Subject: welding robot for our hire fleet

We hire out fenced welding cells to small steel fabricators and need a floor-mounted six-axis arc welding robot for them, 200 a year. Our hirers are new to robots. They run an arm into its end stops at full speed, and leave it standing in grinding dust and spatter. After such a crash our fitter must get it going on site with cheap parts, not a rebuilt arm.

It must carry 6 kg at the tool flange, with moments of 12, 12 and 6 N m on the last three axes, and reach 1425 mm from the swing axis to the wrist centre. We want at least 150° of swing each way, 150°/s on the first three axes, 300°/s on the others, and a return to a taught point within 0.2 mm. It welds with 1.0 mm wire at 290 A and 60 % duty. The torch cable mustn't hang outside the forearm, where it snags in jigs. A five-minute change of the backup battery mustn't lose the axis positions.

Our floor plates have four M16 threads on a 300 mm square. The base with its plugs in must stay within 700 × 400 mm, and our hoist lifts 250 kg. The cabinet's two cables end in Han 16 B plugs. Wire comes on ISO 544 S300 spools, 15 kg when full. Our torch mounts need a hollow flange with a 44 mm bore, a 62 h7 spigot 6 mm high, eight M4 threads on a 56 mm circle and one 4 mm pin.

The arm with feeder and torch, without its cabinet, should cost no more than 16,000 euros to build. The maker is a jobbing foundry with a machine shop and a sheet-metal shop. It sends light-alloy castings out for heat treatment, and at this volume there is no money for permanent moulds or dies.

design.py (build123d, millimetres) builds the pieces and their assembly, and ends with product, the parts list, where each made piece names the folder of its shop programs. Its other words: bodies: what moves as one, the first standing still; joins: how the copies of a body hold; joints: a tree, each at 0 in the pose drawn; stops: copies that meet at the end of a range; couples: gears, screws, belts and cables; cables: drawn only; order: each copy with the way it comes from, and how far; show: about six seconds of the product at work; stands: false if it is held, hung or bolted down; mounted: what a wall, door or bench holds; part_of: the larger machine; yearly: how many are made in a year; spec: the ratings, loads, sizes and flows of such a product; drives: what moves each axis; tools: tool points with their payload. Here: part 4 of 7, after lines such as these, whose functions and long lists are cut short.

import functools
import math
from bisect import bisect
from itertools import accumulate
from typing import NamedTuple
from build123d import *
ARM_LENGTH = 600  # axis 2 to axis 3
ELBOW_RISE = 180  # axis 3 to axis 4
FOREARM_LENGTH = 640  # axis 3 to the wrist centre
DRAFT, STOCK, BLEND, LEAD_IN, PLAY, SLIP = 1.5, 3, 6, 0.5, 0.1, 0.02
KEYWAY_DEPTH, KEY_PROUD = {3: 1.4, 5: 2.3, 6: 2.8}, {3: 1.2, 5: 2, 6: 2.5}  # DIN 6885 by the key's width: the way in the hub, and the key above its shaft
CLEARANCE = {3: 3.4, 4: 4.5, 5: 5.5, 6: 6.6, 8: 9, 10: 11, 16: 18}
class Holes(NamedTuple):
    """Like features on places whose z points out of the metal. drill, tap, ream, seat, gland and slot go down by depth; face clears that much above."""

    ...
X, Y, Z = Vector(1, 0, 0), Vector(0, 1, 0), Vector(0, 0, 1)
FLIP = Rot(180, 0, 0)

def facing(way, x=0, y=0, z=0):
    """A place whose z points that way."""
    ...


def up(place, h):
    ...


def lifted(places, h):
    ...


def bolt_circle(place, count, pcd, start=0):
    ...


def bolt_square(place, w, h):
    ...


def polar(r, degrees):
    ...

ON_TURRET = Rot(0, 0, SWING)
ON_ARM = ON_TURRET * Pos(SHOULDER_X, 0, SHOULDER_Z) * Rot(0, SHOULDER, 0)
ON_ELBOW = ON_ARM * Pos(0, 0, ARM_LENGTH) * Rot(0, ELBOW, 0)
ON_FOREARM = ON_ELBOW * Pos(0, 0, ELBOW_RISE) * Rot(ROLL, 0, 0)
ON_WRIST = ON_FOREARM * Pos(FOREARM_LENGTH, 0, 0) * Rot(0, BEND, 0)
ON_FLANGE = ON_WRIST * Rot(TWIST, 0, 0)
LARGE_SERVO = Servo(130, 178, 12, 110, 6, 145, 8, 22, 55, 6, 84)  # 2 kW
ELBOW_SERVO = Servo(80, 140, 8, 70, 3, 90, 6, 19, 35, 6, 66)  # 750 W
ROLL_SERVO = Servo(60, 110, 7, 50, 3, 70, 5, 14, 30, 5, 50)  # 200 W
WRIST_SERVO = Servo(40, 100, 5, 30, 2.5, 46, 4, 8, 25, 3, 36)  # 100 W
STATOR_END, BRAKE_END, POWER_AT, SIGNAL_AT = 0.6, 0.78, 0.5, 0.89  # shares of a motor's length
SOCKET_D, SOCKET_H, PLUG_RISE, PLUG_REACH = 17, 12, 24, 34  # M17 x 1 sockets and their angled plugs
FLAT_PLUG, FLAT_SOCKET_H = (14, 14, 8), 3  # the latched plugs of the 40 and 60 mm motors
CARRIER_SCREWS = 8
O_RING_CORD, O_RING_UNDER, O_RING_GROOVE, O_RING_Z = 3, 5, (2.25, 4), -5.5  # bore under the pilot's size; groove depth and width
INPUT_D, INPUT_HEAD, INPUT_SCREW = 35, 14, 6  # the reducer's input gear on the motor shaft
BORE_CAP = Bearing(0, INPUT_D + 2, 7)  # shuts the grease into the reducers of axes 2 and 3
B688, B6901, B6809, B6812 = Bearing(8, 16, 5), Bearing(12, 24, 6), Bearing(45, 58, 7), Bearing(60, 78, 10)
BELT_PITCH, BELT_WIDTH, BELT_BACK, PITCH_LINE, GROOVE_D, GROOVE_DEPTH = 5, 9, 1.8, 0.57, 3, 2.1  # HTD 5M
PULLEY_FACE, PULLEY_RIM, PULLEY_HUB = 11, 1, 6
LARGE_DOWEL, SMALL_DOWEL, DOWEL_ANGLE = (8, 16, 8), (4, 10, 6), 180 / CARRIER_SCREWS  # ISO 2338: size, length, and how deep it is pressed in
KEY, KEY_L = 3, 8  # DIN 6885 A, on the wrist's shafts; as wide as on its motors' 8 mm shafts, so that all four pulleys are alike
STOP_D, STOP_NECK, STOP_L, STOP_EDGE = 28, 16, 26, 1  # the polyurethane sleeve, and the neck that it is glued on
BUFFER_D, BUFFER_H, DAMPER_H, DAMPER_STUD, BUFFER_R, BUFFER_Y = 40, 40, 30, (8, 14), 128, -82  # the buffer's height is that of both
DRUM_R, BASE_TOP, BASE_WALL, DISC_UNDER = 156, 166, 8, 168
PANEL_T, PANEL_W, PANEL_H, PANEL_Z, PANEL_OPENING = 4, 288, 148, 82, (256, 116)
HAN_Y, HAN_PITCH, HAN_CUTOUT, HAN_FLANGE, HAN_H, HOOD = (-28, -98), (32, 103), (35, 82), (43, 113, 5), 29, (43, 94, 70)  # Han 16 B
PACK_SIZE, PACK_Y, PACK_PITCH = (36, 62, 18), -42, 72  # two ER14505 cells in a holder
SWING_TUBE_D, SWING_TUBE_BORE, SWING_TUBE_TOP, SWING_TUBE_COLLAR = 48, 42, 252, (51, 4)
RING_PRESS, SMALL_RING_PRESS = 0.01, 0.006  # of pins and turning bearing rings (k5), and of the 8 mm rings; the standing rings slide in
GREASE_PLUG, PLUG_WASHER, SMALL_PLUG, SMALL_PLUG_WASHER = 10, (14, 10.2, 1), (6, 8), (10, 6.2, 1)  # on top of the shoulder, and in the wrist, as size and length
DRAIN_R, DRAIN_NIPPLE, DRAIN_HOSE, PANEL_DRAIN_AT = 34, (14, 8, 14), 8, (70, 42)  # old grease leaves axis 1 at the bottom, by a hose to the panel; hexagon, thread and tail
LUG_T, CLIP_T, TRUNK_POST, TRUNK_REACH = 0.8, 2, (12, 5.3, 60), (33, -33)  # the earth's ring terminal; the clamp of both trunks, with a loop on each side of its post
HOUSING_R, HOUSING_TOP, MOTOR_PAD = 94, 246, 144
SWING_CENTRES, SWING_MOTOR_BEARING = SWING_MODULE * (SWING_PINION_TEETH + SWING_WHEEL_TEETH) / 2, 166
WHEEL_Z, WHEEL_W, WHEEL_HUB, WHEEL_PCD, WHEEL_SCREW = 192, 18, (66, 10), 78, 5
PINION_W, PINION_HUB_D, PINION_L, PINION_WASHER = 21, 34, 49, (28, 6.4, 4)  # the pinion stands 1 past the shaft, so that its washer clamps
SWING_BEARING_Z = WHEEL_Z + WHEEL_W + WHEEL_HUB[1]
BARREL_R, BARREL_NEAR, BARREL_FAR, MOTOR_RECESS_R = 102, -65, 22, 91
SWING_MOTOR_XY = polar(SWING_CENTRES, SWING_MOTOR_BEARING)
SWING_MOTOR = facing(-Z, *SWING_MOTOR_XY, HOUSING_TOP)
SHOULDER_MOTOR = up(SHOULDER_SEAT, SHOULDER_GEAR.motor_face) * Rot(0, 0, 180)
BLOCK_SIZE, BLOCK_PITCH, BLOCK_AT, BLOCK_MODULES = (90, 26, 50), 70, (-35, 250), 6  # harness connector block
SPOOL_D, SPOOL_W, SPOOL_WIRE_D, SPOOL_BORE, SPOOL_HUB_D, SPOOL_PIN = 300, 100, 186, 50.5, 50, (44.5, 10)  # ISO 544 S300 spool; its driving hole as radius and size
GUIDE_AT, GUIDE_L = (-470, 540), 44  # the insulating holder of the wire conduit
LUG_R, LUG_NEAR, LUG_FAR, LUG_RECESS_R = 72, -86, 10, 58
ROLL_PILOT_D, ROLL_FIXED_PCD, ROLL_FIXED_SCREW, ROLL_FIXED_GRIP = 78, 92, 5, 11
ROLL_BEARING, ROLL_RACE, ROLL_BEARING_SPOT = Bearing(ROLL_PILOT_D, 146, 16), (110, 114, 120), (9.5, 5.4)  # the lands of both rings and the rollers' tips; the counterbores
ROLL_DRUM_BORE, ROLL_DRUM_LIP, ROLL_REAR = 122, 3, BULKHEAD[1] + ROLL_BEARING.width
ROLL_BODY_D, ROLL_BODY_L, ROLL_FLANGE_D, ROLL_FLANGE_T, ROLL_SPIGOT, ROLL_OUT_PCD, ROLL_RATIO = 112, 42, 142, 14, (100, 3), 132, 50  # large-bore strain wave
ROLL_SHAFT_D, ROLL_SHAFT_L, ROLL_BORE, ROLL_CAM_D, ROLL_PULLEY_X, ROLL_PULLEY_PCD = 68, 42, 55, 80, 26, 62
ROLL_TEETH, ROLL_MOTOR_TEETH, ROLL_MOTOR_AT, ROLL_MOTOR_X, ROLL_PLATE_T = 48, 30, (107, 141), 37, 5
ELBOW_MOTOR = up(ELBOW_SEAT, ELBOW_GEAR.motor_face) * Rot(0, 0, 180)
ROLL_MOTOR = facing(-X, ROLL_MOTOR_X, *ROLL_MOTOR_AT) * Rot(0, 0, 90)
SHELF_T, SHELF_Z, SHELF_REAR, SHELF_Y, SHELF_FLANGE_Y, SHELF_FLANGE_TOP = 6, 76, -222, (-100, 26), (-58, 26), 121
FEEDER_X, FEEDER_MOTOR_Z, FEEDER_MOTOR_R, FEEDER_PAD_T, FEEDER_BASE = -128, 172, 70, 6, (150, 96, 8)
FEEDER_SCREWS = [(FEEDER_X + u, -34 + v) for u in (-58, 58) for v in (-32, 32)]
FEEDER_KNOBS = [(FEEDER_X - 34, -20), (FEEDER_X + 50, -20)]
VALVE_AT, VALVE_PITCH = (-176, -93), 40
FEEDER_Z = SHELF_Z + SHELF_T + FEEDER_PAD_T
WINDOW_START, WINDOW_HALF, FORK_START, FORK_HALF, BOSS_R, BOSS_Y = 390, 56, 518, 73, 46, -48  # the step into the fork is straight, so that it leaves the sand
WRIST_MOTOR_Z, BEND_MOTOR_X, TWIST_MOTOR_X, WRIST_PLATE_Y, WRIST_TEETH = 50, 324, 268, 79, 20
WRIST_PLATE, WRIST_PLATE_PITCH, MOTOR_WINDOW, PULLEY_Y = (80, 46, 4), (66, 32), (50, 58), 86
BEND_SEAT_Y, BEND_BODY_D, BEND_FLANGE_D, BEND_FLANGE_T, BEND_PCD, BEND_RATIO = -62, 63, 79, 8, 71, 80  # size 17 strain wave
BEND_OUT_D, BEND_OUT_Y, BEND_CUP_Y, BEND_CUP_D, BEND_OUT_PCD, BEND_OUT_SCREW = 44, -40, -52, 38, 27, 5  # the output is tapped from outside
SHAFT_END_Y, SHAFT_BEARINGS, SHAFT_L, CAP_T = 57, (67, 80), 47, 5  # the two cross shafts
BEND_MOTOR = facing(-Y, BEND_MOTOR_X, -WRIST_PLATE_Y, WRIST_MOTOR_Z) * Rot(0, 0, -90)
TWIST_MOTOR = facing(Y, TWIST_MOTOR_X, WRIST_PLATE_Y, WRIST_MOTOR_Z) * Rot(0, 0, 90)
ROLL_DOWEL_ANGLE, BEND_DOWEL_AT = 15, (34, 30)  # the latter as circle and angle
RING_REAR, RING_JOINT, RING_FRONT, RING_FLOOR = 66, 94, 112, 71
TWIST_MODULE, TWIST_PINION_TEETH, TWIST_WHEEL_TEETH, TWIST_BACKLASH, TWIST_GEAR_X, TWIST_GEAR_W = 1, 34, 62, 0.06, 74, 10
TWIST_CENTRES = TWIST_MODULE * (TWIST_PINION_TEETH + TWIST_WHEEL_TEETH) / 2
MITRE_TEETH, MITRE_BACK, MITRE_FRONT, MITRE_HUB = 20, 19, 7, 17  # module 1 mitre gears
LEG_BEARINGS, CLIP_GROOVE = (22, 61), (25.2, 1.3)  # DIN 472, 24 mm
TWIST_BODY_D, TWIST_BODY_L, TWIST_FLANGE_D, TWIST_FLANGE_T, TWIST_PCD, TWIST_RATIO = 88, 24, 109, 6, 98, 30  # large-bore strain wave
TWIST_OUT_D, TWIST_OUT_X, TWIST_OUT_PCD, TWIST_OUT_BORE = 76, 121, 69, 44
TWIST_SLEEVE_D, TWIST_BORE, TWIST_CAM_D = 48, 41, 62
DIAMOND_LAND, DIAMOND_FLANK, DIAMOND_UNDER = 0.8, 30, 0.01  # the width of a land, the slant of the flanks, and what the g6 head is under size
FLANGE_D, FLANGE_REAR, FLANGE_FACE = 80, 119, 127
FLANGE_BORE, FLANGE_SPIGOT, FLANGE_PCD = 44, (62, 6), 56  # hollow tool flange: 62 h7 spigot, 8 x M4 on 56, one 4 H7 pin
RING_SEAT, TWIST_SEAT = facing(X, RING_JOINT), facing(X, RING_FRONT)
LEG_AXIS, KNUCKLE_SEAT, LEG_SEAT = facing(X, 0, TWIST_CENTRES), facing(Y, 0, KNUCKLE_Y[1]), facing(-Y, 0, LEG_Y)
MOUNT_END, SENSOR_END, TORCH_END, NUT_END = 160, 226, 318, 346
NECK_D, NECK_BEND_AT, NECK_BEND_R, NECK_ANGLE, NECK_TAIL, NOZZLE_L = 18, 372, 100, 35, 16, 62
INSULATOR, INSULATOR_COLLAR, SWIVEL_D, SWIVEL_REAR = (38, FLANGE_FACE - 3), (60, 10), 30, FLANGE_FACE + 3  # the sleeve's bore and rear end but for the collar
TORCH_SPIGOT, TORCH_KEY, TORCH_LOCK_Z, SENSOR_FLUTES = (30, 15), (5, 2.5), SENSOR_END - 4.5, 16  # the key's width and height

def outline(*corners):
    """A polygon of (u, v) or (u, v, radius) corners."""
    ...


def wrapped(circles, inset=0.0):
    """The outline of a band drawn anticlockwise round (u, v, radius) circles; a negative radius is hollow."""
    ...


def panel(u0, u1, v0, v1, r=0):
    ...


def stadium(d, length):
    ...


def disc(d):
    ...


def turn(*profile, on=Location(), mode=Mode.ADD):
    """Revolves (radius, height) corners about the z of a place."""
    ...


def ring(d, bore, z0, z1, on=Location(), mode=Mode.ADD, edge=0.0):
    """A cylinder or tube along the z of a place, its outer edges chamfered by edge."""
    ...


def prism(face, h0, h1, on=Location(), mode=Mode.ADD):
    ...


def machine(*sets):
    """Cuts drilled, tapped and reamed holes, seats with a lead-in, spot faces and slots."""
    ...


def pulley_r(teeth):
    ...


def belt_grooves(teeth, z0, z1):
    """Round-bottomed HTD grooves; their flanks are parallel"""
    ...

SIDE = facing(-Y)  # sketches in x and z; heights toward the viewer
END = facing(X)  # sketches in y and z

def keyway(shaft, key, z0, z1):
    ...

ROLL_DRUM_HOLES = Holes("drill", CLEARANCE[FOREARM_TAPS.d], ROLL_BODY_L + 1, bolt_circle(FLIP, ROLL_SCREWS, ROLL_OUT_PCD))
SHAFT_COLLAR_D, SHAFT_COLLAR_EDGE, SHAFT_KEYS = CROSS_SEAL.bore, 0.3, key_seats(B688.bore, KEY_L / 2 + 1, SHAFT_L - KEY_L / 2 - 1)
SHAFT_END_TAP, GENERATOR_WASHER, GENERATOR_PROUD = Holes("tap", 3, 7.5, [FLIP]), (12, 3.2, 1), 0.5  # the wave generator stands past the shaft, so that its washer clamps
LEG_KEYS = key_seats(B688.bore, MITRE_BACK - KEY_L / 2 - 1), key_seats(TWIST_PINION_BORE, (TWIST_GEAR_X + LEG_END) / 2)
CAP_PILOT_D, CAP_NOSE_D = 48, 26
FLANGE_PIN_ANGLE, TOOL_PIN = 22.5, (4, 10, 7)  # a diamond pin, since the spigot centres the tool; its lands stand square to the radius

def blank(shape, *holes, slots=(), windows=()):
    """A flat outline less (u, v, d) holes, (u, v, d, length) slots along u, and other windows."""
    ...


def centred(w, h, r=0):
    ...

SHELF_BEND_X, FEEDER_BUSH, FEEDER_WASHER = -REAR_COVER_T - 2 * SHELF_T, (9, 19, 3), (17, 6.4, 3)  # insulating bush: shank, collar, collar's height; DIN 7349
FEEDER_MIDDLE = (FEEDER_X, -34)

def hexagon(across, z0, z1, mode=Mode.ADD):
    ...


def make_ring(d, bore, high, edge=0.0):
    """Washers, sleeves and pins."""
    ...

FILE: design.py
def make_drain_fitting(capped):
    """A hose tail on an M10 thread: outside on the deck, inside on the panel, where the other end has its cap."""
    across, stud, tail = DRAIN_NIPPLE
    with BuildPart() as fitting:
        ring(GREASE_PLUG, 0, -stud, 0, edge=LEAD_IN)
        hexagon(across, 0, 6)
        ring(DRAIN_HOSE - 2, 0, *((-stud - tail, -stud) if capped else (6, 6 + tail)))
        ring(4, 0, -stud - tail, 6 + tail, mode=Mode.SUBTRACT)
        if capped:
            ring(12, 0, 6, 16, edge=1)
    return fitting.part


def make_stop_sleeve():
    with BuildPart() as sleeve:
        ring(STOP_D, STOP_NECK, 0, STOP_L)
        chamfer(sleeve.edges().filter_by(GeomType.CIRCLE), STOP_EDGE)
    return sleeve.part


def make_crash_damper():
    """A honeycomb core in a folded can, on a plate with a stud, drawn as one"""
    (stud, length), r = DAMPER_STUD, BUFFER_D / 2
    with BuildPart() as damper:
        turn((0, -length), (stud / 2 - LEAD_IN, -length), (stud / 2, LEAD_IN - length), (stud / 2, 0), (r, 0), (r, DAMPER_H), (0, DAMPER_H))
        for z in range(6, DAMPER_H, 6):
            turn((r, z - 1.5), (r - 1, z), (r, z + 1.5), mode=Mode.SUBTRACT)
    return damper.part


def make_buffer():
    with BuildPart() as buffer:
        turn((0, DAMPER_H), (BUFFER_D / 2, DAMPER_H), (BUFFER_D / 2, BUFFER_H, 2), (0, BUFFER_H))
    return buffer.part


def make_bush():
    """It reaches through the shelf and well into the pad."""
    (shank, collar, high), bore, end = FEEDER_BUSH, FEEDER_WASHER[1] / 2, 1 - SHELF_T - FEEDER_PAD_T
    with BuildPart() as bush:
        turn((bore, end), (shank / 2, end), (shank / 2, 0), (collar / 2, 0), (collar / 2, high), (bore, high))
    return bush.part


def make_key():
    with BuildPart() as key:
        prism(stadium(KEY - SLIP, KEY_L - KEY), KEY_PROUD[KEY] - KEY, KEY_PROUD[KEY])
    return key.part


def make_dowel(dowel):
    d, length, _ = dowel
    return make_ring(d, 0, length, 0.1 * d)


def make_diamond_pin(dowel):
    """The round shank ends under the mouth of its hole. The head bears on two lands, toward +y and -y, and leaves room along x."""
    d, length, sunk = dowel
    r, edge, land, shank = d / 2, 0.1 * d, DIAMOND_LAND / 2, sunk - LEAD_IN
    slant = math.tan(math.radians(DIAMOND_FLANK))
    waist = land + slant * math.sqrt(r ** 2 - land ** 2)
    with BuildPart() as pin:
        ring(d - DIAMOND_UNDER, 0, 0, length, edge=edge)
        prism(outline((waist, 0), (0, waist / slant), (-waist, 0), (0, -waist / slant)), shank, length, mode=Mode.INTERSECT)
        turn((0, 0), (r - edge, 0), (r, edge), (r, shank), (0, shank))
    return pin.part


def dowel_seat(dowel, place):
    """The hole in a reducer's output."""
    d, length, sunk = dowel
    return Holes("drill", d + SLIP, length - sunk + 0.5, [place])


def tight_dowel_seat(dowel, place):
    """The H7 hole in a reducer's output, which the m6 pin is pressed into down to its floor."""
    d, _, sunk = dowel
    return Holes("ream", d - RING_PRESS, sunk, [place])


LUG_REACH = 17


def make_earth_lug():
    """Ring terminal, DIN 46234; its barrel points along +y."""
    with BuildPart() as lug:
        prism(blank(wrapped([(0, 0, 5), (0, LUG_REACH - 5, 2)]), (0, 0, 5.3)), 0, LUG_T)
        ring(4.6, 0, LUG_REACH - 7, LUG_REACH, facing(Y, z=2.4))
    return lug.part


@functools.cache
def make_spacer(across, d, length):
    with BuildPart() as part:
        hexagon(across, 0, length)
        ring(d, 0, 0, length, mode=Mode.SUBTRACT)
    return part.part


def octagon(across, corner):
    a = across / 2
    return outline(*[(*tuple(Vector(u, v).rotate(Axis.Z, 90 * k))[:2], across / 30) for k in range(4) for u, v in ((a, a - corner), (a - corner, a))])


def servo_socket(motor, at, reach):
    """Large motors have M17 sockets; small ones a flat socket."""
    place = facing(X, 0, 0, -at * motor.length)
    if motor.frame > 60:
        ring(SOCKET_D + 7, 0, reach - 6, motor.frame / 2 + 2, place)
        ring(SOCKET_D, 0, motor.frame / 2, motor.frame / 2 + SOCKET_H, place)
    else:
        prism(centred(*FLAT_PLUG[:2], 2), reach - 2, motor.frame / 2 + FLAT_SOCKET_H, place)


@functools.cache
def make_stator(motor):
    """Flange, front bearing, wound stator and rear bearing."""
    end, shaft = -STATOR_END * motor.length, motor.shaft + 1
    with BuildPart() as stator:
        prism(centred(motor.frame, motor.frame, 0.14 * motor.frame if motor.frame > 60 else 2), -motor.flange, 0)
        ring(motor.pilot - 0.02, 0, 0, motor.pilot_h, edge=0.4)
        prism(octagon(motor.frame - 1, (0.29 if motor.frame > 60 else 0.38) * motor.frame), end, -motor.flange)
        servo_socket(motor, POWER_AT, motor.frame / 2)
        ring(0.5 * motor.frame + 1, 0, end + 0.06 * motor.length, -0.12 * motor.length, mode=Mode.SUBTRACT)
        ring(shaft + 3 + PLAY, 0, end, motor.pilot_h, mode=Mode.SUBTRACT)
        machine(Holes("drill", CLEARANCE[motor.screw], motor.flange, bolt_circle(Pos(0, 0, -motor.flange) * FLIP, 4, motor.pcd, 45)))
    return stator.part


@functools.cache
def make_brake(motor):
    """Spring-applied, released by 24 V."""
    z0, z1 = -BRAKE_END * motor.length, -STATOR_END * motor.length
    with BuildPart() as brake:
        prism(octagon(motor.frame - 3, (0.29 if motor.frame > 60 else 0.37) * motor.frame), z0, z1)
        chamfer(brake.faces().sort_by(Axis.Z)[0].edges(), motor.frame / 45)
        ring(motor.shaft + 5, 0, z0, z1, mode=Mode.SUBTRACT)
        ring(0.6 * motor.frame + 1, 0, z1 - 0.05 * motor.length, z1, mode=Mode.SUBTRACT)
    return brake.part


@functools.cache
def make_encoder(motor):
    """23-bit absolute encoder under its cap."""
    z0, z1, r = -motor.length, -BRAKE_END * motor.length, motor.cap / 2
    with BuildPart() as encoder:
        turn((0, z0), (r - 1, z0, r / 7), (r, z1), (r - 3, z1), (r - 4, z0 + 3), (0, z0 + 3))
        turn((0, z0 + 3), (0.6 * r, z0 + 3), (0.6 * r, z1 - 4), (3.1, z1 - 4), (3.1, z1 - 12), (0, z1 - 12))
        servo_socket(motor, SIGNAL_AT, r + (3 if motor.frame > 60 else 0))
    return encoder.part


@functools.cache
def make_rotor(motor):
    """Shaft, magnets and brake disc."""
    r, journal, end, brake = motor.shaft / 2, motor.shaft / 2 + 2, -STATOR_END * motor.length, -BRAKE_END * motor.length
    core, disc, step = 0.25 * motor.frame, 0.3 * motor.frame, motor.pilot_h + 1
    with BuildPart() as rotor:
        turn((0, motor.shaft_l), (r - LEAD_IN, motor.shaft_l), (r, motor.shaft_l - LEAD_IN), (r, step), (journal, step), (journal, -0.12 * motor.length - 1), (core, -0.12 * motor.length - 1), (core, end + 0.06 * motor.length + 1),
             (journal, end + 0.06 * motor.length + 1), (journal, end - 1), (disc, end - 1), (disc, end - 0.05 * motor.length + 1), (journal, end - 0.05 * motor.length + 1), (journal, brake), (3, brake), (3, brake - 11), (0, brake - 11))
        prism(panel(0, r + KEY_PROUD[motor.key], -motor.key / 2 + 0.01, motor.key / 2 - 0.01), step + 5, motor.shaft_l - 1)
        if motor.shaft > 16:
            machine(rotor_tap(motor))
    return rotor.part


def rotor_tap(motor):
    return Holes("tap", INPUT_SCREW, 16, [Pos(0, 0, motor.shaft_l)])


@functools.cache
def make_plug():
    """Angled M17 plug; its cable leaves toward +y."""
    with BuildPart() as plug:
        turn((SOCKET_D / 2, 0), (11.5, 0), (11.5, 13), (9, 14), (9, PLUG_RISE + 9, 5), (0, PLUG_RISE + 9), (0, SOCKET_H - 2), (SOCKET_D / 2, SOCKET_H - 2))
        turn((0, 0), (8.5, 0), (8.5, PLUG_REACH - 12), (10, PLUG_REACH - 12), (10, PLUG_REACH - 4), (7, PLUG_REACH), (0, PLUG_REACH), on=facing(Y, z=PLUG_RISE))
    return plug.part


def make_flat_plug():
    """Keyed and latched; its lead leaves sideways."""
    w, h, high = FLAT_PLUG
    with BuildPart() as plug:
        prism(centred(w, h, 2), 0, high)
        chamfer(plug.faces().sort_by(Axis.Z)[-1].edges(), 1)
    return plug.part


def case_holes(gear, start=0):
    return Holes("drill", CLEARANCE[gear.case_screw], gear.flange, bolt_circle(Pos(0, 0, gear.flange), gear.case_screws, gear.case_pcd, start))


def on_carrier(gear, pcd, angle, count=1):
    """Places on the output face, by their angle on the link that it is screwed to."""
    return bolt_circle(Pos(0, 0, gear.nose), count, pcd, (0 if gear.motor_face else SWING_MOTOR_BEARING) - angle)

def carrier_taps(gear):
    return Holes("tap", gear.carrier_screw, 1.8 * gear.carrier_screw, on_carrier(gear, gear.carrier_pcd, 0, CARRIER_SCREWS))


@functools.cache
def make_gear_case(gear, start=0):
    """Pin ring with the outer races of the main bearings, and an O-ring groove on its pilot."""
    pilot, r, bore, lip = gear.pilot / 2 - 0.01, gear.outer / 2, gear.carrier / 2 + PLAY, gear.nose - 7
    with BuildPart() as case:
        turn((bore, -gear.pilot_l), (pilot - LEAD_IN, -gear.pilot_l), (pilot, LEAD_IN - gear.pilot_l), (pilot, 0), (r - 0.8, 0), (r, 0.8), (r, gear.flange - 0.8), (r - 0.8, gear.flange), (pilot - 1, gear.flange), (pilot - 1, lip + 1), (bore, lip + 1))
        ring(2 * bore + 6, 0, 2, gear.flange - 2, mode=Mode.SUBTRACT)
        ring(gear.pilot + 2, gear.pilot - 2 * O_RING_GROOVE[0], O_RING_Z - O_RING_GROOVE[1] / 2, O_RING_Z + O_RING_GROOVE[1] / 2, mode=Mode.SUBTRACT)
        machine(case_holes(gear, start))
    return case.part


@functools.cache
def make_o_ring(bore):
    """Drawn round; its groove squeezes it by a quarter."""
    with BuildPart() as seal:
        Torus((bore + O_RING_CORD) / 2, O_RING_CORD / 2)
    return seal.part


@functools.cache
def make_carrier(gear):
    """Output flange and hold flange with the cranks and the two lobed discs between them."""
    r, back = gear.carrier / 2, 2 - gear.pilot_l
    with BuildPart() as carrier:
        turn((0, back), (r, back), (r, 2.5), (r + 2.5, 2.5), (r + 2.5, gear.flange - 2.5), (r, gear.flange - 2.5), (r, gear.nose - LEAD_IN), (r - 0.01 - LEAD_IN, gear.nose), (0, gear.nose))
        if gear.motor_face:
            ring(BORE_CAP.outer, 0, back, gear.nose, mode=Mode.SUBTRACT)
        else:
            ring(SWING_TUBE_D + 2, 0, back, gear.nose, mode=Mode.SUBTRACT)
            ring(B6812.bore + PLAY, 0, back, 30, mode=Mode.SUBTRACT)
            machine(Holes("drill", DRAIN_HOSE + 1, gear.nose - 24, on_carrier(gear, 2 * DRAIN_R, 90)))
        machine(carrier_taps(gear), tight_dowel_seat(LARGE_DOWEL, *on_carrier(gear, gear.carrier_pcd, DOWEL_ANGLE)))
    return carrier.part


@functools.cache
def make_input_gear(gear, motor):
    """Sits on the motor's shaft, and meshes with the spur gears of the cranks; origin at the motor's flange."""
    r, z0, z1 = INPUT_D / 2, motor.pilot_h + 1.5, motor.shaft_l + INPUT_HEAD
    with BuildPart() as part:
        turn((motor.shaft / 2 + 0.01, z0), (r - 1, z0), (r, z0 + 1), (r, motor.shaft_l), (11, motor.shaft_l + 3), (11, z1), (CLEARANCE[INPUT_SCREW] / 2, z1), (CLEARANCE[INPUT_SCREW] / 2, motor.shaft_l), (motor.shaft / 2 + 0.01, motor.shaft_l))
        keyway(motor.shaft, motor.key, z0, motor.shaft_l)
    return part.part


SLEEVE_TAPS = Holes("tap", WHEEL_SCREW, 9, bolt_circle(Pos(0, 0, WHEEL_Z), 6, WHEEL_PCD))


def make_centre_sleeve():
    """The hollow input of the axis 1 reducer."""
    r, bore, foot, top = (B6812.bore + RING_PRESS) / 2, SWING_TUBE_D / 2 + 1, DISC_UNDER - 29, SWING_BEARING_Z + B6812.width
    with BuildPart() as sleeve:
        turn((bore, foot), (r, foot), (r, WHEEL_Z - 9), (WHEEL_PCD / 2 + 6, WHEEL_Z - 9), (WHEEL_PCD / 2 + 6, WHEEL_Z), (r, WHEEL_Z), (r, top - LEAD_IN), (r - LEAD_IN, top), (bore, top))
        machine(SLEEVE_TAPS)
    return sleeve.part


ROLL_BODY_TAPS = Holes("tap", ROLL_FIXED_SCREW, 10, bolt_circle(FLIP, 8, ROLL_FIXED_PCD))
ROLL_SHAFT_TAPS = Holes("tap", 3, 10, bolt_circle(Pos(0, 0, -ROLL_SHAFT_L) * FLIP, 6, ROLL_PULLEY_PCD))
ROLL_HUB_D = 96
ROLL_BEARING_SPOTS = Holes("face", ROLL_BEARING_SPOT[0], ROLL_BEARING_SPOT[1] + 1, lifted(ROLL_DRUM_HOLES.places, -ROLL_BEARING_SPOT[1]))


def roller_track(land, play=0.0):
    tip, middle = ROLL_RACE[2] / 2 + play, ROLL_BEARING.width / 2
    return [(land / 2, 0), (land / 2, middle - tip + land / 2), (tip, middle), (land / 2, middle + tip - land / 2), (land / 2, 2 * middle)]


def make_roll_bearing_inner():
    bore, width = ROLL_BEARING.bore / 2, ROLL_BEARING.width
    with BuildPart() as race:
        turn(*roller_track(ROLL_RACE[0]), (bore + LEAD_IN, width), (bore, width - LEAD_IN), (bore, LEAD_IN), (bore + LEAD_IN, 0))
        machine(Holes("drill", CLEARANCE[ROLL_FIXED_SCREW], width, ROLL_BODY_TAPS.places))
    return race.part


def make_roll_bearing_outer():
    r, width = ROLL_BEARING.outer / 2, ROLL_BEARING.width
    with BuildPart() as race:
        turn(*roller_track(ROLL_RACE[1], PLAY / 2), (r - LEAD_IN, width), (r, width - LEAD_IN), (r, LEAD_IN), (r - LEAD_IN, 0))
        machine(ROLL_BEARING_SPOTS, ROLL_DRUM_HOLES)
    return race.part


def make_roll_body():
    """Circular spline, with the pilot for the inner ring of the crossed roller bearing."""
    r, pilot, bore, top = ROLL_BODY_D / 2, ROLL_PILOT_D / 2 - 0.01, ROLL_SHAFT_D / 2 + PLAY / 2, ROLL_BODY_L - 0.5
    with BuildPart() as body:
        turn((bore, -3), (pilot - LEAD_IN, -3), (pilot, LEAD_IN - 3), (pilot, 0), (r, 0), (r, top), (ROLL_HUB_D / 2 + PLAY / 2, top), (ROLL_HUB_D / 2 + PLAY / 2, 16), (bore, 16))
        machine(ROLL_BODY_TAPS)
    return body.part


def make_roll_output():
    """Flexspline, inner ring and output flange."""
    r, (spigot, high), top = ROLL_FLANGE_D / 2, ROLL_SPIGOT, ROLL_BODY_L + ROLL_FLANGE_T
    with BuildPart() as output:
        turn((ROLL_CAM_D / 2 + PLAY / 2, 16.5), (ROLL_HUB_D / 2, 16.5), (ROLL_HUB_D / 2, ROLL_BODY_L), (r, ROLL_BODY_L), (r, top), (spigot / 2 - 0.01, top), (spigot / 2 - 0.01, top + high - LEAD_IN), (spigot / 2 - LEAD_IN, top + high),
             (ROLL_BORE / 2, top + high), (ROLL_BORE / 2, ROLL_BODY_L), (ROLL_CAM_D / 2 + PLAY / 2, ROLL_BODY_L))
        machine(Holes("drill", CLEARANCE[5], ROLL_FLANGE_T + 1, lifted(ROLL_DRUM_HOLES.places, -ROLL_BODY_L)), tight_dowel_seat(SMALL_DOWEL, *bolt_circle(Pos(0, 0, top), 1, ROLL_OUT_PCD, -ROLL_DOWEL_ANGLE)))
    return output.part


def make_roll_generator():
    r, end, cam = ROLL_SHAFT_D / 2, -ROLL_SHAFT_L, ROLL_CAM_D / 2
    with BuildPart() as generator:
        turn((ROLL_BORE / 2, end), (r, end), (r, 16 + PLAY), (cam, 16 + PLAY), (cam, 30), (r, 30), (r, ROLL_BODY_L - PLAY), (ROLL_BORE / 2, ROLL_BODY_L - PLAY))
        machine(ROLL_SHAFT_TAPS)
    return generator.part


BEND_CUP_Z, BEND_OUT_Z = BEND_SEAT_Y - BEND_CUP_Y, BEND_SEAT_Y - BEND_OUT_Y
BEND_FLANGE_HOLES = Holes("drill", CLEARANCE[4], BEND_FLANGE_T, bolt_circle(Pos(0, 0, BEND_FLANGE_T), 6, BEND_PCD))
BEND_OUT_TAPS = Holes("tap", BEND_OUT_SCREW, 8.5, bolt_circle(Pos(0, 0, BEND_OUT_Z) * FLIP, 6, BEND_OUT_PCD))


def make_bend_body():
    r, body, bore, back = BEND_FLANGE_D / 2, BEND_BODY_D / 2 - 0.01, BEND_OUT_D / 2 + PLAY / 2, BEND_SEAT_Y - BOSS_Y - 2
    with BuildPart() as case:
        turn((bore, back), (body - LEAD_IN, back), (body, back + LEAD_IN), (body, 0), (r, 0), (r, BEND_FLANGE_T), (CAP_PILOT_D / 2, BEND_FLANGE_T), (CAP_PILOT_D / 2, 4.5), (bore, 4.5), (bore, -6), (bore + 3, -6), (bore + 3, -12), (bore, -12))
        machine(BEND_FLANGE_HOLES)
    return case.part


def make_bend_output():
    r = BEND_OUT_D / 2 - 0.01
    with BuildPart() as cup:
        turn((0, BEND_OUT_Z), (r - LEAD_IN, BEND_OUT_Z), (r, BEND_OUT_Z + LEAD_IN), (r, -11.9), (r + 3, -11.9), (r + 3, -6.1), (r, -6.1), (r, 4), (BEND_CUP_D / 2, 4), (BEND_CUP_D / 2, BEND_CUP_Z), (0, BEND_CUP_Z))
        machine(BEND_OUT_TAPS, dowel_seat(SMALL_DOWEL, bolt_circle(Pos(0, 0, BEND_OUT_Z), 1, *BEND_DOWEL_AT)[0] * FLIP))
    return cup.part


def make_bend_generator():
    """Cam and flexible bearing, on a keyed hub that the shaft's end screw draws against the inner ring behind it."""
    length = SHAFT_BEARINGS[0] - SHAFT_END_Y
    with BuildPart() as generator:
        ring(BEND_CUP_D - PLAY, B688.bore, 1, length - 1.5, edge=0.5)
        ring(GENERATOR_WASHER[0] + 4, B688.bore, -GENERATOR_PROUD, 1)
        ring(10, B688.bore, 0, length)
        keyway(B688.bore, KEY, -GENERATOR_PROUD, length)
    return generator.part


TWIST_OUT_Z = TWIST_OUT_X - RING_FRONT
TWIST_OUT_TAPS = Holes("tap", 3, 7, bolt_circle(Pos(0, 0, TWIST_OUT_Z), 8, TWIST_OUT_PCD, 22.5))


def make_twist_body():
    r, body, bore = TWIST_FLANGE_D / 2, TWIST_BODY_D / 2 - 0.01, TWIST_OUT_D / 2 + PLAY / 2
    with BuildPart() as case:
        turn((TWIST_SLEEVE_D / 2 + 2.05, -TWIST_BODY_L), (body - LEAD_IN, -TWIST_BODY_L), (body, LEAD_IN - TWIST_BODY_L), (body, 0), (r, 0), (r, TWIST_FLANGE_T - 1), (r - 1, TWIST_FLANGE_T), (bore, TWIST_FLANGE_T), (bore, 0), (bore + 2, 0), (bore + 2, -6), (bore, -6),
             (bore, 5 - TWIST_BODY_L), (TWIST_SLEEVE_D / 2 + 2.05, 5 - TWIST_BODY_L))
        machine(Holes("drill", CLEARANCE[4], TWIST_FLANGE_T, bolt_circle(Pos(0, 0, TWIST_FLANGE_T), 8, TWIST_PCD, 22.5)))
    return case.part


def make_twist_output():
    r, back, cam, bore = TWIST_OUT_D / 2, 5.5 - TWIST_BODY_L, TWIST_CAM_D / 2 + PLAY / 2, TWIST_OUT_BORE / 2
    with BuildPart() as output:
        turn((cam, back), (r, back), (r, -5.9), (r + 2, -5.9), (r + 2, -0.1), (r, -0.1), (r, TWIST_OUT_Z - LEAD_IN), (r - LEAD_IN, TWIST_OUT_Z), (bore, TWIST_OUT_Z), (bore, -2), (cam, -2))
        machine(TWIST_OUT_TAPS, dowel_seat(SMALL_DOWEL, Pos(TWIST_OUT_PCD / 2, 0, TWIST_OUT_Z)))
    return output.part


def make_twist_generator():
    r, end, cam = TWIST_SLEEVE_D / 2, TWIST_GEAR_X - RING_FRONT, TWIST_CAM_D / 2
    with BuildPart() as generator:
        turn((TWIST_BORE / 2, end), (r - LEAD_IN, end), (r, end + LEAD_IN), (r, end + TWIST_GEAR_W), (r + 2, end + TWIST_GEAR_W), (r + 2, -19 + PLAY), (cam, -19 + PLAY), (cam, -10), (r, -10), (r, -2 - PLAY), (TWIST_BORE / 2, -2 - PLAY))
    return generator.part


MITRE_SET_Z = 15


def make_mitre_gear():
    """Straight bevel gear with its apex at the origin."""
    cone, step = MITRE_TEETH / 2 * math.sqrt(2), 360 / MITRE_TEETH
    flank = [(-1.25, 0.93), (-0.4, 0.85), (0.3, 0.62), (1, 0.3)]  # height over the pitch cone and half thickness, in modules
    tooth = [(h, -w) for h, w in flank] + [(h, w) for h, w in flank[::-1]]
    rays = [(math.tan(math.pi / 4 + math.atan(h / cone)), k * step + math.degrees(w / (MITRE_TEETH / 2 + h / math.sqrt(2)))) for k in range(MITRE_TEETH) for h, w in tooth]
    with BuildPart() as gear:
        loft([Pos(0, 0, z) * outline(*(polar(z * slope, angle) for slope, angle in rays)) for z in (5, 12)], ruled=True)
        turn((0, MITRE_FRONT + 1), (6, MITRE_FRONT + 1), (8, MITRE_FRONT - 1), (11.5, 8.5), (MITRE_HUB / 2, 11.5), (0, 11.5), mode=Mode.INTERSECT)
        turn((0, 11), (MITRE_HUB / 2, 11), (MITRE_HUB / 2, MITRE_BACK - 0.5), (5, MITRE_BACK - 0.5), (5, MITRE_BACK), (0, MITRE_BACK))
        ring(B688.bore, 0, 0, MITRE_BACK, mode=Mode.SUBTRACT)
        ring(KEY, 0, 0, MITRE_HUB, facing(X, z=MITRE_SET_Z), Mode.SUBTRACT)
        keyway(B688.bore, KEY, 0, MITRE_BACK)
    return gear.part


PULLEY_L = PULLEY_FACE + PULLEY_RIM + PULLEY_HUB
PULLEY_SET_Z = PULLEY_L - PULLEY_HUB / 2 + 0.4
SET_SCREW = {3: 3, 5: 4}  # by the width of the key that it bears on


@functools.cache
def make_pulley(teeth, motor):
    """Flanged HTD 5M pulley with a hub, a keyway, and a set screw hole over the key."""
    r = pulley_r(teeth)
    with BuildPart() as pulley:
        ring(2 * r, 0, PULLEY_RIM, PULLEY_RIM + PULLEY_FACE)
        belt_grooves(teeth, PULLEY_RIM, PULLEY_RIM + PULLEY_FACE)
        for z in (0, PULLEY_FACE + PULLEY_RIM - 0.2):
            ring(2 * r + 5, 0, z, z + PULLEY_RIM)
        ring(motor.shaft + 12, 0, PULLEY_FACE, PULLEY_L)
        ring(motor.shaft, 0, 0, PULLEY_L, mode=Mode.SUBTRACT)
        ring(SET_SCREW[motor.key], 0, 0, motor.shaft + 6, facing(X, z=PULLEY_SET_Z), Mode.SUBTRACT)
        keyway(motor.shaft, motor.key, 0, PULLEY_L)
    return pulley.part


def make_belt(*wheels):
    """The belt's back, lying on the tips of both pulleys; its teeth are left off"""
    circles = [(u, v, pulley_r(teeth) + 0.02) for u, v, teeth in wheels]
    with BuildPart() as belt:
        prism(wrapped(circles, -BELT_BACK), 0, BELT_WIDTH)
        prism(wrapped(circles), 0, BELT_WIDTH, mode=Mode.SUBTRACT)
    return belt.part


def make_circlip():
    with BuildPart() as clip:
        ring(CLIP_GROOVE[0] - 0.05, B6901.outer - 4, 0, CLIP_GROOVE[1] - 0.1)
        prism(panel(0, 15, -2.5, 2.5), 0, 2, mode=Mode.SUBTRACT)
    return clip.part


def make_han_socket():
    """Bulkhead housing with its insert and two locking levers."""
    (w, h, t), (hood_w, hood_h, _) = HAN_FLANGE, HOOD
    with BuildPart() as socket:
        prism(centred(w, h, 4), 0, t)
        prism(centred(hood_w, hood_h - 4, 5), t, HAN_H)
        prism(centred(HAN_CUTOUT[0] - 2, HAN_CUTOUT[1] - 4, 3), -PANEL_T - 10, 0)
        prism(centred(hood_w - 8, hood_h - 12, 3), HAN_H - 8, HAN_H, mode=Mode.SUBTRACT)
        for s in (1, -1):
            prism(Pos(s * (hood_w / 2 + 1), 0) * centred(2.2, 70, 1), HAN_H - 12, HAN_H + 14)
        machine(Holes("drill", CLEARANCE[4], t, bolt_square(Pos(0, 0, t), *HAN_PITCH)))
    return socket.part


HOOD_GLAND = 22


def make_han_hood():
    w, h, high = HOOD
    with BuildPart() as hood:
        loft([Pos(0, 0, z) * centred(w - 0.4 - inset, h - 4 - 4 * inset, 5) for z, inset in ((0, 0), (28, 0), (high, 5))], ruled=True)
        prism(centred(w - 8.2, h - 12.2, 3), -7, 0)
        turn((0, high), (17, high), (17, high + 8), (14, high + 9), (15, high + HOOD_GLAND - 4), (11, high + HOOD_GLAND), (0, high + HOOD_GLAND))
    return hood.part


PACK_TAPS = Holes("tap", 3, 6, [Pos(0, s * PACK_PITCH / 2) * FLIP for s in (1, -1)])


def make_battery_pack():
    w, h, t = PACK_SIZE
    with BuildPart() as pack:
        prism(centred(w, h, 3), 0, t)
        prism(centred(10, PACK_PITCH + 10, 4), 0, 9)
        machine(PACK_TAPS)
    return pack.part


BLOCK_TAPS = Holes("tap", 4, 8, [Pos(s * BLOCK_PITCH / 2) * FLIP for s in (1, -1)])


def make_connector_block():
    """A frame of keyed plug modules, where the harness parts."""
    w, h, high = BLOCK_SIZE
    with BuildPart() as block:
        prism(centred(w, h, 2), 0, 14)
        for k in range(BLOCK_MODULES):
            prism(Pos((k - (BLOCK_MODULES - 1) / 2) * (w - 3) / BLOCK_MODULES, 0) * centred(13, h - 4, 1.5), 14, high)
        machine(BLOCK_TAPS)
    return block.part


SPOOL_GAP, SPINDLE, SPOOL_THREAD = 11, (20, 90), (40, 2, 14)  # the nut's size, pitch and height
SPINDLE_TAP, GUIDE_TAP, GUIDE_Z = Holes("tap", 10, 26, [FLIP]), Holes("tap", 8, 18, [FLIP]), SPOOL_GAP + SPOOL_W / 2


def make_spool_spindle():
    """The standing part of the hub; its friction brake is left undrawn"""
    r, length = SPINDLE[0] / 2, SPINDLE[1]
    with BuildPart() as spindle:
        turn((0, 0), (18, 0), (18, 5), (r, 5), (r, length), (0, length))
        machine(SPINDLE_TAP)
    return spindle.part


def make_spool_hub():
    """Takes an ISO 544 S300 spool, with a lead-in and a driving pin."""
    r, bore, (pin_r, hole), end, (stud, _, high) = SPOOL_HUB_D / 2, (SPINDLE[0] + PLAY) / 2, SPOOL_PIN, SPOOL_GAP + SPOOL_W - 1, SPOOL_THREAD
    with BuildPart() as hub:
        turn((bore, 5 + PLAY), (pin_r + hole, 5 + PLAY), (pin_r + hole, SPOOL_GAP), (r, SPOOL_GAP), (r, end - 8), (r - 3, end), (stud / 2, end), (stud / 2, end + 1 + high), (0, end + 1 + high), (0, SPINDLE[1] + PLAY), (bore, SPINDLE[1] + PLAY))
        ring(hole - 0.5, 0, SPOOL_GAP - 2, SPOOL_GAP + 14, Pos(pin_r, 0), edge=1.5)
    return hub.part


def make_conduit_holder():
    """A post with the wire's inlet nipple, and the socket that locks the conduit."""
    with BuildPart() as holder:
        ring(22, 0, 0, GUIDE_Z + 11, edge=1)
        ring(14, 0, -GUIDE_L / 2, GUIDE_L / 2, facing(X, z=GUIDE_Z), edge=1.5)
        ring(2.5, 0, -GUIDE_L / 2, GUIDE_L / 2, facing(X, z=GUIDE_Z), Mode.SUBTRACT)
        machine(GUIDE_TAP)
    return holder.part


def make_spool():
    r, bore, drum = SPOOL_D / 2, SPOOL_BORE / 2, SPOOL_WIRE_D / 2 - 6
    with BuildPart() as spool:
        turn((bore, 0), (r, 0), (r, 3), (drum, 3), (drum, SPOOL_W - 3), (r, SPOOL_W - 3), (r, SPOOL_W), (drum - 3, SPOOL_W), (drum - 3, 3), (bore + 3, 3), (bore + 3, SPOOL_W), (bore, SPOOL_W))
        ring(SPOOL_PIN[1], 0, 0, 3, Pos(SPOOL_PIN[0], 0), Mode.SUBTRACT)
    return spool.part


FEEDER_TAPS = Holes("tap", 6, FEEDER_BASE[2], [facing(-Z, *p, FEEDER_Z) for p in FEEDER_SCREWS])
FEEDER_AXIS, FEEDER_FACE = facing(-Y, FEEDER_X, 0, FEEDER_MOTOR_Z), 32
FEEDER_OUTLET, FEEDER_INLET = FEEDER_X + 86, FEEDER_X - 92
FEEDER_TOP = ELBOW_RISE + 28
KNOB_TAPS, BRUSH_TAPS = Holes("tap", 8, 12, [Pos(*p, FEEDER_TOP) for p in FEEDER_KNOBS]), Holes("tap", 10, 8, bolt_circle(up(FEEDER_AXIS, 103), 2, 70, 180))


def make_wire_feeder():
    """Base, drive-roll plate, the torch socket in front, the wire inlet behind, and a printed-armature motor on its gear bell."""
    r, wire = FEEDER_MOTOR_R, facing(X, 0, 0, ELBOW_RISE)
    with BuildPart() as feeder:
        prism(Pos(*FEEDER_MIDDLE) * centred(*FEEDER_BASE[:2], 5), FEEDER_Z, FEEDER_Z + FEEDER_BASE[2])
        prism(outline((FEEDER_X - 46, FEEDER_Z + 4), (FEEDER_X + 46, FEEDER_Z + 4), (FEEDER_X + 70, ELBOW_RISE - 36, 10), (FEEDER_X + 70, FEEDER_TOP, 6), (FEEDER_X - 70, FEEDER_TOP, 6), (FEEDER_X - 70, ELBOW_RISE - 36, 10)), 8, FEEDER_FACE, SIDE)
        for x in (FEEDER_X - 26, FEEDER_X + 26):
            for z in (ELBOW_RISE - 16, ELBOW_RISE + 15):
                ring(30, 0, -9, 9, facing(-Y, x, 0, z), edge=1.5)
        turn((0, FEEDER_X + 46), (14, FEEDER_X + 46), (14, FEEDER_OUTLET - 22), (19, FEEDER_OUTLET - 22), (19, FEEDER_OUTLET - 2), (17, FEEDER_OUTLET), (0, FEEDER_OUTLET), on=wire)
        turn((0, FEEDER_INLET), (6, FEEDER_INLET), (6, FEEDER_INLET + 12), (11, FEEDER_INLET + 12), (11, FEEDER_X - 46), (0, FEEDER_X - 46), on=wire)
        turn((0, FEEDER_FACE - 1), (r - 14, FEEDER_FACE - 1), (r - 5, 52, 20), (r - 3, 78), (r, 79), (r, 85), (r - 2, 85.5), (r, 86), (r, 92), (r - 5, 93), (r - 6, 103, 7), (22, 103, 3), (19, 109, 3), (0, 109), on=FEEDER_AXIS)
        for place in bolt_circle(FEEDER_AXIS, 4, 2 * r - 4, 45):
            ring(11, 0, 74, 96, place, edge=1)
        machine(FEEDER_TAPS, KNOB_TAPS, BRUSH_TAPS)
    return feeder.part


FEEDER_TERMINAL, TERMINAL_END = FEEDER_AXIS * Rot(0, 0, 210), (FEEDER_MOTOR_R + 8, 101)


def make_terminal_cap():
    """Over the motor's terminals; it grips their lead."""
    r, end = FEEDER_MOTOR_R, TERMINAL_END[0]
    with BuildPart() as cap:
        prism(outline((r - 26, 103), (r - 4, 103), (r - 4, 94), (end, 94, 2), (end, 109, 4), (r - 26, 109, 3)), -7, 7, SIDE)
    return cap.part


def make_feeder_knob():
    with BuildPart() as knob:
        turn((0, -10), (4, -10), (4, 0), (6, 0), (6, 14), (10.5, 14), (11.5, 58, 2), (0, 58))
    return knob.part


def make_brush_cap():
    with BuildPart() as cap:
        turn((0, -6), (5, -6), (5, 0), (8.5, 0), (8.5, 5, 1), (0, 5))
    return cap.part


VALVE_TAPS = Holes("tap", 4, 9, [Pos(s * VALVE_PITCH / 2) for s in (1, -1)])
VALVE_PORTS = [facing(-Z, 16, 5, -64), facing(-Z, -16, 5, -44), facing(-Z, -55, 5, -30)]  # welding current, control, gas


def make_feeder_valve():
    """Gas valve and terminal block under the feeder."""
    current, control, gas = VALVE_PORTS
    with BuildPart() as valve:
        prism(panel(-34, 30, -7, 17, 3), -22, 0)
        turn((0, 0), (8, 0), (9, -18), (11, -20), (11, -42), (0, -42), on=current)
        turn((0, 0), (6, 0), (9, -6), (9, -22), (0, -22), on=control)
        turn((0, 0), (9, 0), (9, -14), (5, -14), (5, -32), (0, -32), on=up(gas, -18) * facing(-X, -7))
        ring(9, 0, -16, 0, gas)
        machine(VALVE_TAPS)
    return valve.part


MOUNT_HOLES = Holes("drill", CLEARANCE[4], 7, bolt_circle(Pos(0, 0, FLANGE_FACE + FLANGE_SPIGOT[1] + 6), 8, FLANGE_PCD))
MOUNT_KEY, MOUNT_SLIT = Rot(0, 0, FLANGE_PIN_ANGLE), (1.5, MOUNT_END - 15)  # the key lies over the flange's pin, and the slit opposite; its width and its floor
MOUNT_CLAMP = MOUNT_KEY * facing(-Y, -33.5, -8, MOUNT_END - 7)
MOUNT_CLAMP_TAP = Holes("tap", 5, 13, [up(MOUNT_CLAMP, -8 - MOUNT_SLIT[0] / 2)])
TORCH_LOCKS = Holes("tap", 6, 14, [Rot(0, 0, angle) * facing(X, 29, 0, TORCH_LOCK_Z) for angle in (225, 315)])  # set screws opposite the torch's key
TORCH_DIMPLE = TORCH_SPIGOT[0] / 2 - 1


def key_bar(r, z0, z1, on, mode=Mode.ADD):
    """A key on a spigot of that radius, or its way."""
    half, high = TORCH_KEY[0] / 2 + SLIP * (mode != Mode.ADD), TORCH_KEY[1] + 2 * PLAY * (mode != Mode.ADD)
    prism(panel(r - 1, r + high, -half, half), z0, z1, on, mode)


def make_sensor_mount():
    """Slit clamp collar on the tool flange."""
    r, spigot, seat, bore, (slit, floor) = FLANGE_D / 2, FLANGE_SPIGOT[0] / 2 + 0.01, FLANGE_FACE + FLANGE_SPIGOT[1], FLANGE_BORE / 2, MOUNT_SLIT
    with BuildPart() as mount:
        turn((spigot, FLANGE_FACE + 0.2), (r - 1, FLANGE_FACE + 0.2), (r, FLANGE_FACE + 1), (r, MOUNT_END - 3), (r - 3, MOUNT_END), (bore, MOUNT_END), (bore, seat), (spigot, seat))
        machine(Holes("face", 7.4, MOUNT_END, MOUNT_HOLES.places), MOUNT_HOLES, Holes("drill", 4 + SLIP, 4, bolt_circle(Pos(0, 0, seat) * FLIP, 1, FLANGE_PCD, -FLANGE_PIN_ANGLE)))
        machine(Holes("face", 9.5, r, [MOUNT_CLAMP]), Holes("drill", CLEARANCE[5], 7, [MOUNT_CLAMP]), MOUNT_CLAMP_TAP)
        prism(panel(-r - 1, 0, -slit / 2, slit / 2), floor, MOUNT_END, MOUNT_KEY, Mode.SUBTRACT)
        prism(panel(-r - 1, 0, -r - 1, r + 1), floor - slit, floor, MOUNT_KEY, Mode.SUBTRACT)
        key_bar(bore, floor, MOUNT_END, MOUNT_KEY, Mode.SUBTRACT)
    return mount.part


def make_insulating_sleeve():
    """Bonded on the sensor's shank: 3 mm of phenolic lie between all that is live and the arm, and 9 or more along its faces."""
    (bore, rear), (collar, high), r = INSULATOR, INSULATOR_COLLAR, (FLANGE_BORE - SLIP) / 2
    with BuildPart() as sleeve:
        turn((bore / 2, rear), (r - LEAD_IN, rear), (r, rear + LEAD_IN), (r, MOUNT_END), (collar / 2, MOUNT_END), (collar / 2, MOUNT_END + high), (bore / 2, MOUNT_END + high))
        key_bar(r, MOUNT_SLIT[1] + 1, MOUNT_END, MOUNT_KEY)
    return sleeve.part


def make_rotary_connection():
    """The torch cable ends in it, and stands still while the torch turns; it passes current, gas, wire and the sensor's contact."""
    with BuildPart() as swivel:
        ring(SWIVEL_D, 6, SWIVEL_REAR, MOUNT_END, edge=LEAD_IN)
    return swivel.part


def make_sensor():
    """Spring-centred collision sensor, with a keyed socket for the torch."""
    shank, shoulder, swivel, socket, floor = INSULATOR[0] / 2, MOUNT_END + INSULATOR_COLLAR[1], (SWIVEL_D + SLIP) / 2, (TORCH_SPIGOT[0] + SLIP) / 2, SENSOR_END - TORCH_SPIGOT[1]
    with BuildPart() as sensor:
        turn((swivel, SWIVEL_REAR + 3), (shank, SWIVEL_REAR + 3), (shank, shoulder), (30, shoulder), (30, MOUNT_END + 18), (28, MOUNT_END + 19), (28, MOUNT_END + 22), (33, MOUNT_END + 23), (33, MOUNT_END + 39), (32.4, MOUNT_END + 40),
             (33, MOUNT_END + 41), (33, SENSOR_END - 10), (29, SENSOR_END - 8), (29, SENSOR_END), (socket, SENSOR_END), (socket, floor), (3, floor), (3, MOUNT_END), (swivel, MOUNT_END))
        for place in bolt_circle(Location(), SENSOR_FLUTES, 70):
            ring(7, 0, MOUNT_END + 22, MOUNT_END + 38, place, Mode.SUBTRACT)
        key_bar(socket, floor, SENSOR_END, Rot(0, 0, 90), Mode.SUBTRACT)
        machine(TORCH_LOCKS)
    return sensor.part


def make_torch_body():
    r, rear = TORCH_SPIGOT[0] / 2, SENSOR_END - TORCH_SPIGOT[1]
    with BuildPart() as body:
        turn((3, rear), (r - LEAD_IN, rear), (r, rear + LEAD_IN), (r, SENSOR_END), (26, SENSOR_END), (26, SENSOR_END + 16), (27, SENSOR_END + 17), (27, SENSOR_END + 52), (20, SENSOR_END + 54), (20, TORCH_END), (11, TORCH_END), (11, TORCH_END + 14),
             (NECK_D / 2 - 2, TORCH_END + 14), (NECK_D / 2 - 2, TORCH_END - 6), (3, TORCH_END - 6))
        key_bar(r, rear + 2, SENSOR_END, Rot(0, 0, 90))
        key_bar(NECK_D / 2 - 2, TORCH_END + 6, TORCH_END + 14, Rot(0, 0, 90), Mode.SUBTRACT)
        machine(Holes("face", TORCH_LOCKS.d + 0.4, 2, lifted(TORCH_LOCKS.places, TORCH_DIMPLE - 29)))
    return body.part


def make_torch_clamp():
    """The black insulating sleeve with its clamping lug."""
    with BuildPart() as clamp:
        turn((20, SENSOR_END + 54), (27.5, SENSOR_END + 54), (27.5, SENSOR_END + 60), (25, SENSOR_END + 61), (25, SENSOR_END + 66), (26.5, SENSOR_END + 67), (25, TORCH_END - 12), (22, TORCH_END - 2, 2), (20, TORCH_END - 2))
        prism(outline((27.2, SENSOR_END + 20), (34, SENSOR_END + 22, 3), (42, SENSOR_END + 58, 8), (27, TORCH_END + 4, 3), (21, TORCH_END + 2), (21, SENSOR_END + 56), (27.2, SENSOR_END + 56)), -11, 11, Rot(0, 0, 100) * SIDE)
    return clamp.part


def make_neck_nut():
    with BuildPart() as nut:
        turn((11, TORCH_END + 2), (15, TORCH_END + 2), (15, NUT_END - 6), (12, NUT_END), (NECK_D / 2, NUT_END), (NECK_D / 2, TORCH_END + 18), (11, TORCH_END + 18))
    return nut.part


NECK_END = Pos(0, -NECK_BEND_R, NECK_BEND_AT) * Rot(NECK_ANGLE, 0, 0) * Pos(0, NECK_BEND_R, NECK_TAIL)


def make_neck():
    """Insulated copper swan neck, ending in the gas diffuser."""
    r = NECK_D / 2
    with BuildPart() as neck:
        turn((3, TORCH_END - 6), (r - 2, TORCH_END - 6), (r - 2, TORCH_END + 14), (r + 1.5, TORCH_END + 14), (r + 1.5, TORCH_END + 18), (r, TORCH_END + 18), (r, NECK_BEND_AT), (3, NECK_BEND_AT))
        key_bar(r - 2, TORCH_END + 7, TORCH_END + 14, Rot(0, 0, 90))
        revolve(Pos(0, 0, NECK_BEND_AT) * blank(disc(NECK_D), (0, 0, 6)), Axis((0, -NECK_BEND_R, NECK_BEND_AT), X), NECK_ANGLE)
        turn((3, -NECK_TAIL), (r, -NECK_TAIL), (r, 0), (8, 0), (8, 12), (5.5, 13), (5.5, 30), (3, 30), on=NECK_END)
        ring(2, 0, -8, 8, NECK_END * facing(X, z=18), Mode.SUBTRACT)
    return neck.part


def make_nozzle():
    with BuildPart() as nozzle:
        turn((8, 0), (11.5, 0), (11.5, NOZZLE_L - 24), (9, NOZZLE_L), (7.5, NOZZLE_L), (9.5, NOZZLE_L - 24), (9.5, 13), (8, 12))
    return nozzle.part


def make_contact_tip():
    with BuildPart() as tip:
        turn((0.6, 23), (3, 23), (3, 30), (4, 30), (4, NOZZLE_L - 10), (2.2, NOZZLE_L - 2), (0.6, NOZZLE_L - 2))
    return tip.part

# ================================================================ Where the drives sit
BEND_SHAFT = ON_FOREARM * facing(-Y, FOREARM_LENGTH, -SHAFT_END_Y)
TWIST_SHAFT = ON_WRIST * facing(Y, 0, SHAFT_END_Y)
LEG_SHAFT = ON_WRIST * LEG_AXIS
LEG_TURN, PINION_TURN = 3 * 180 / MITRE_TEETH, 5 * 180 / TWIST_PINION_TEETH  # where the keys of the leg shaft stand, and the nearest tooth gap of the pinion
MITRES = [up(TWIST_SHAFT, TWIST_CENTRES - SHAFT_END_Y), LEG_SHAFT * Rot(0, 0, LEG_TURN)]
TWIST_WHEEL = ON_WRIST * up(END, TWIST_GEAR_X) * Rot(0, 0, (PINION_TURN - LEG_TURN) * TWIST_PINION_TEETH / TWIST_WHEEL_TEETH)
KEYS = [shaft * place for shaft in (BEND_SHAFT, TWIST_SHAFT) for place in SHAFT_KEYS.places] + [MITRES[1] * seat.places[0] for seat in LEG_KEYS]
MOTORS = {"swing": (LARGE_SERVO, ON_TURRET * SWING_MOTOR), "shoulder": (LARGE_SERVO, ON_TURRET * SHOULDER_MOTOR), "elbow": (ELBOW_SERVO, ON_ELBOW * ELBOW_MOTOR),
          "roll": (ROLL_SERVO, ON_ELBOW * ROLL_MOTOR), "bend": (WRIST_SERVO, ON_FOREARM * BEND_MOTOR), "twist": (WRIST_SERVO, ON_FOREARM * TWIST_MOTOR)}
AT = {axis: place for axis, (_, place) in MOTORS.items()}
SWING_PINION = ON_TURRET * Pos(*SWING_MOTOR_XY, HOUSING_TOP - LARGE_SERVO.pilot_h - 1 - PINION_L) * Rot(0, 0, SWING_MOTOR_BEARING)
SWING_ROTOR = up(SWING_PINION, PINION_L + LARGE_SERVO.pilot_h + 1) * FLIP
SWING_WHEEL = ON_TURRET * Rot(0, 0, SWING_MOTOR_BEARING)
SWING_CARRIER = Rot(0, 0, SWING_MOTOR_BEARING) * facing(-Z, z=DISC_UNDER)
SHOULDER_CARRIER, ELBOW_CARRIER = ON_ARM * facing(-Y, 0, BARREL_NEAR), ON_ARM * facing(-Y, 0, LUG_NEAR, ARM_LENGTH)
ROLL_OUTPUT, TWIST_OUTPUT = ON_FOREARM * facing(X, ROLL_REAR), ON_FLANGE * TWIST_SEAT
ROLL_RING = up(ROLL_OUTPUT, -ROLL_BEARING.width)
ROLL_PULLEY = ON_ELBOW * facing(-X, ROLL_PULLEY_X, 0, ELBOW_RISE)
PULLEYS = [up(AT["bend"], PULLEY_Y - WRIST_PLATE_Y), up(BEND_SHAFT, PULLEY_Y - SHAFT_END_Y), up(AT["twist"], PULLEY_Y - WRIST_PLATE_Y), up(TWIST_SHAFT, PULLEY_Y - SHAFT_END_Y)]
ROLL_MOTOR_PULLEY = up(AT["roll"], ROLL_MOTOR_X - ROLL_PULLEY_X - PULLEY_RIM)
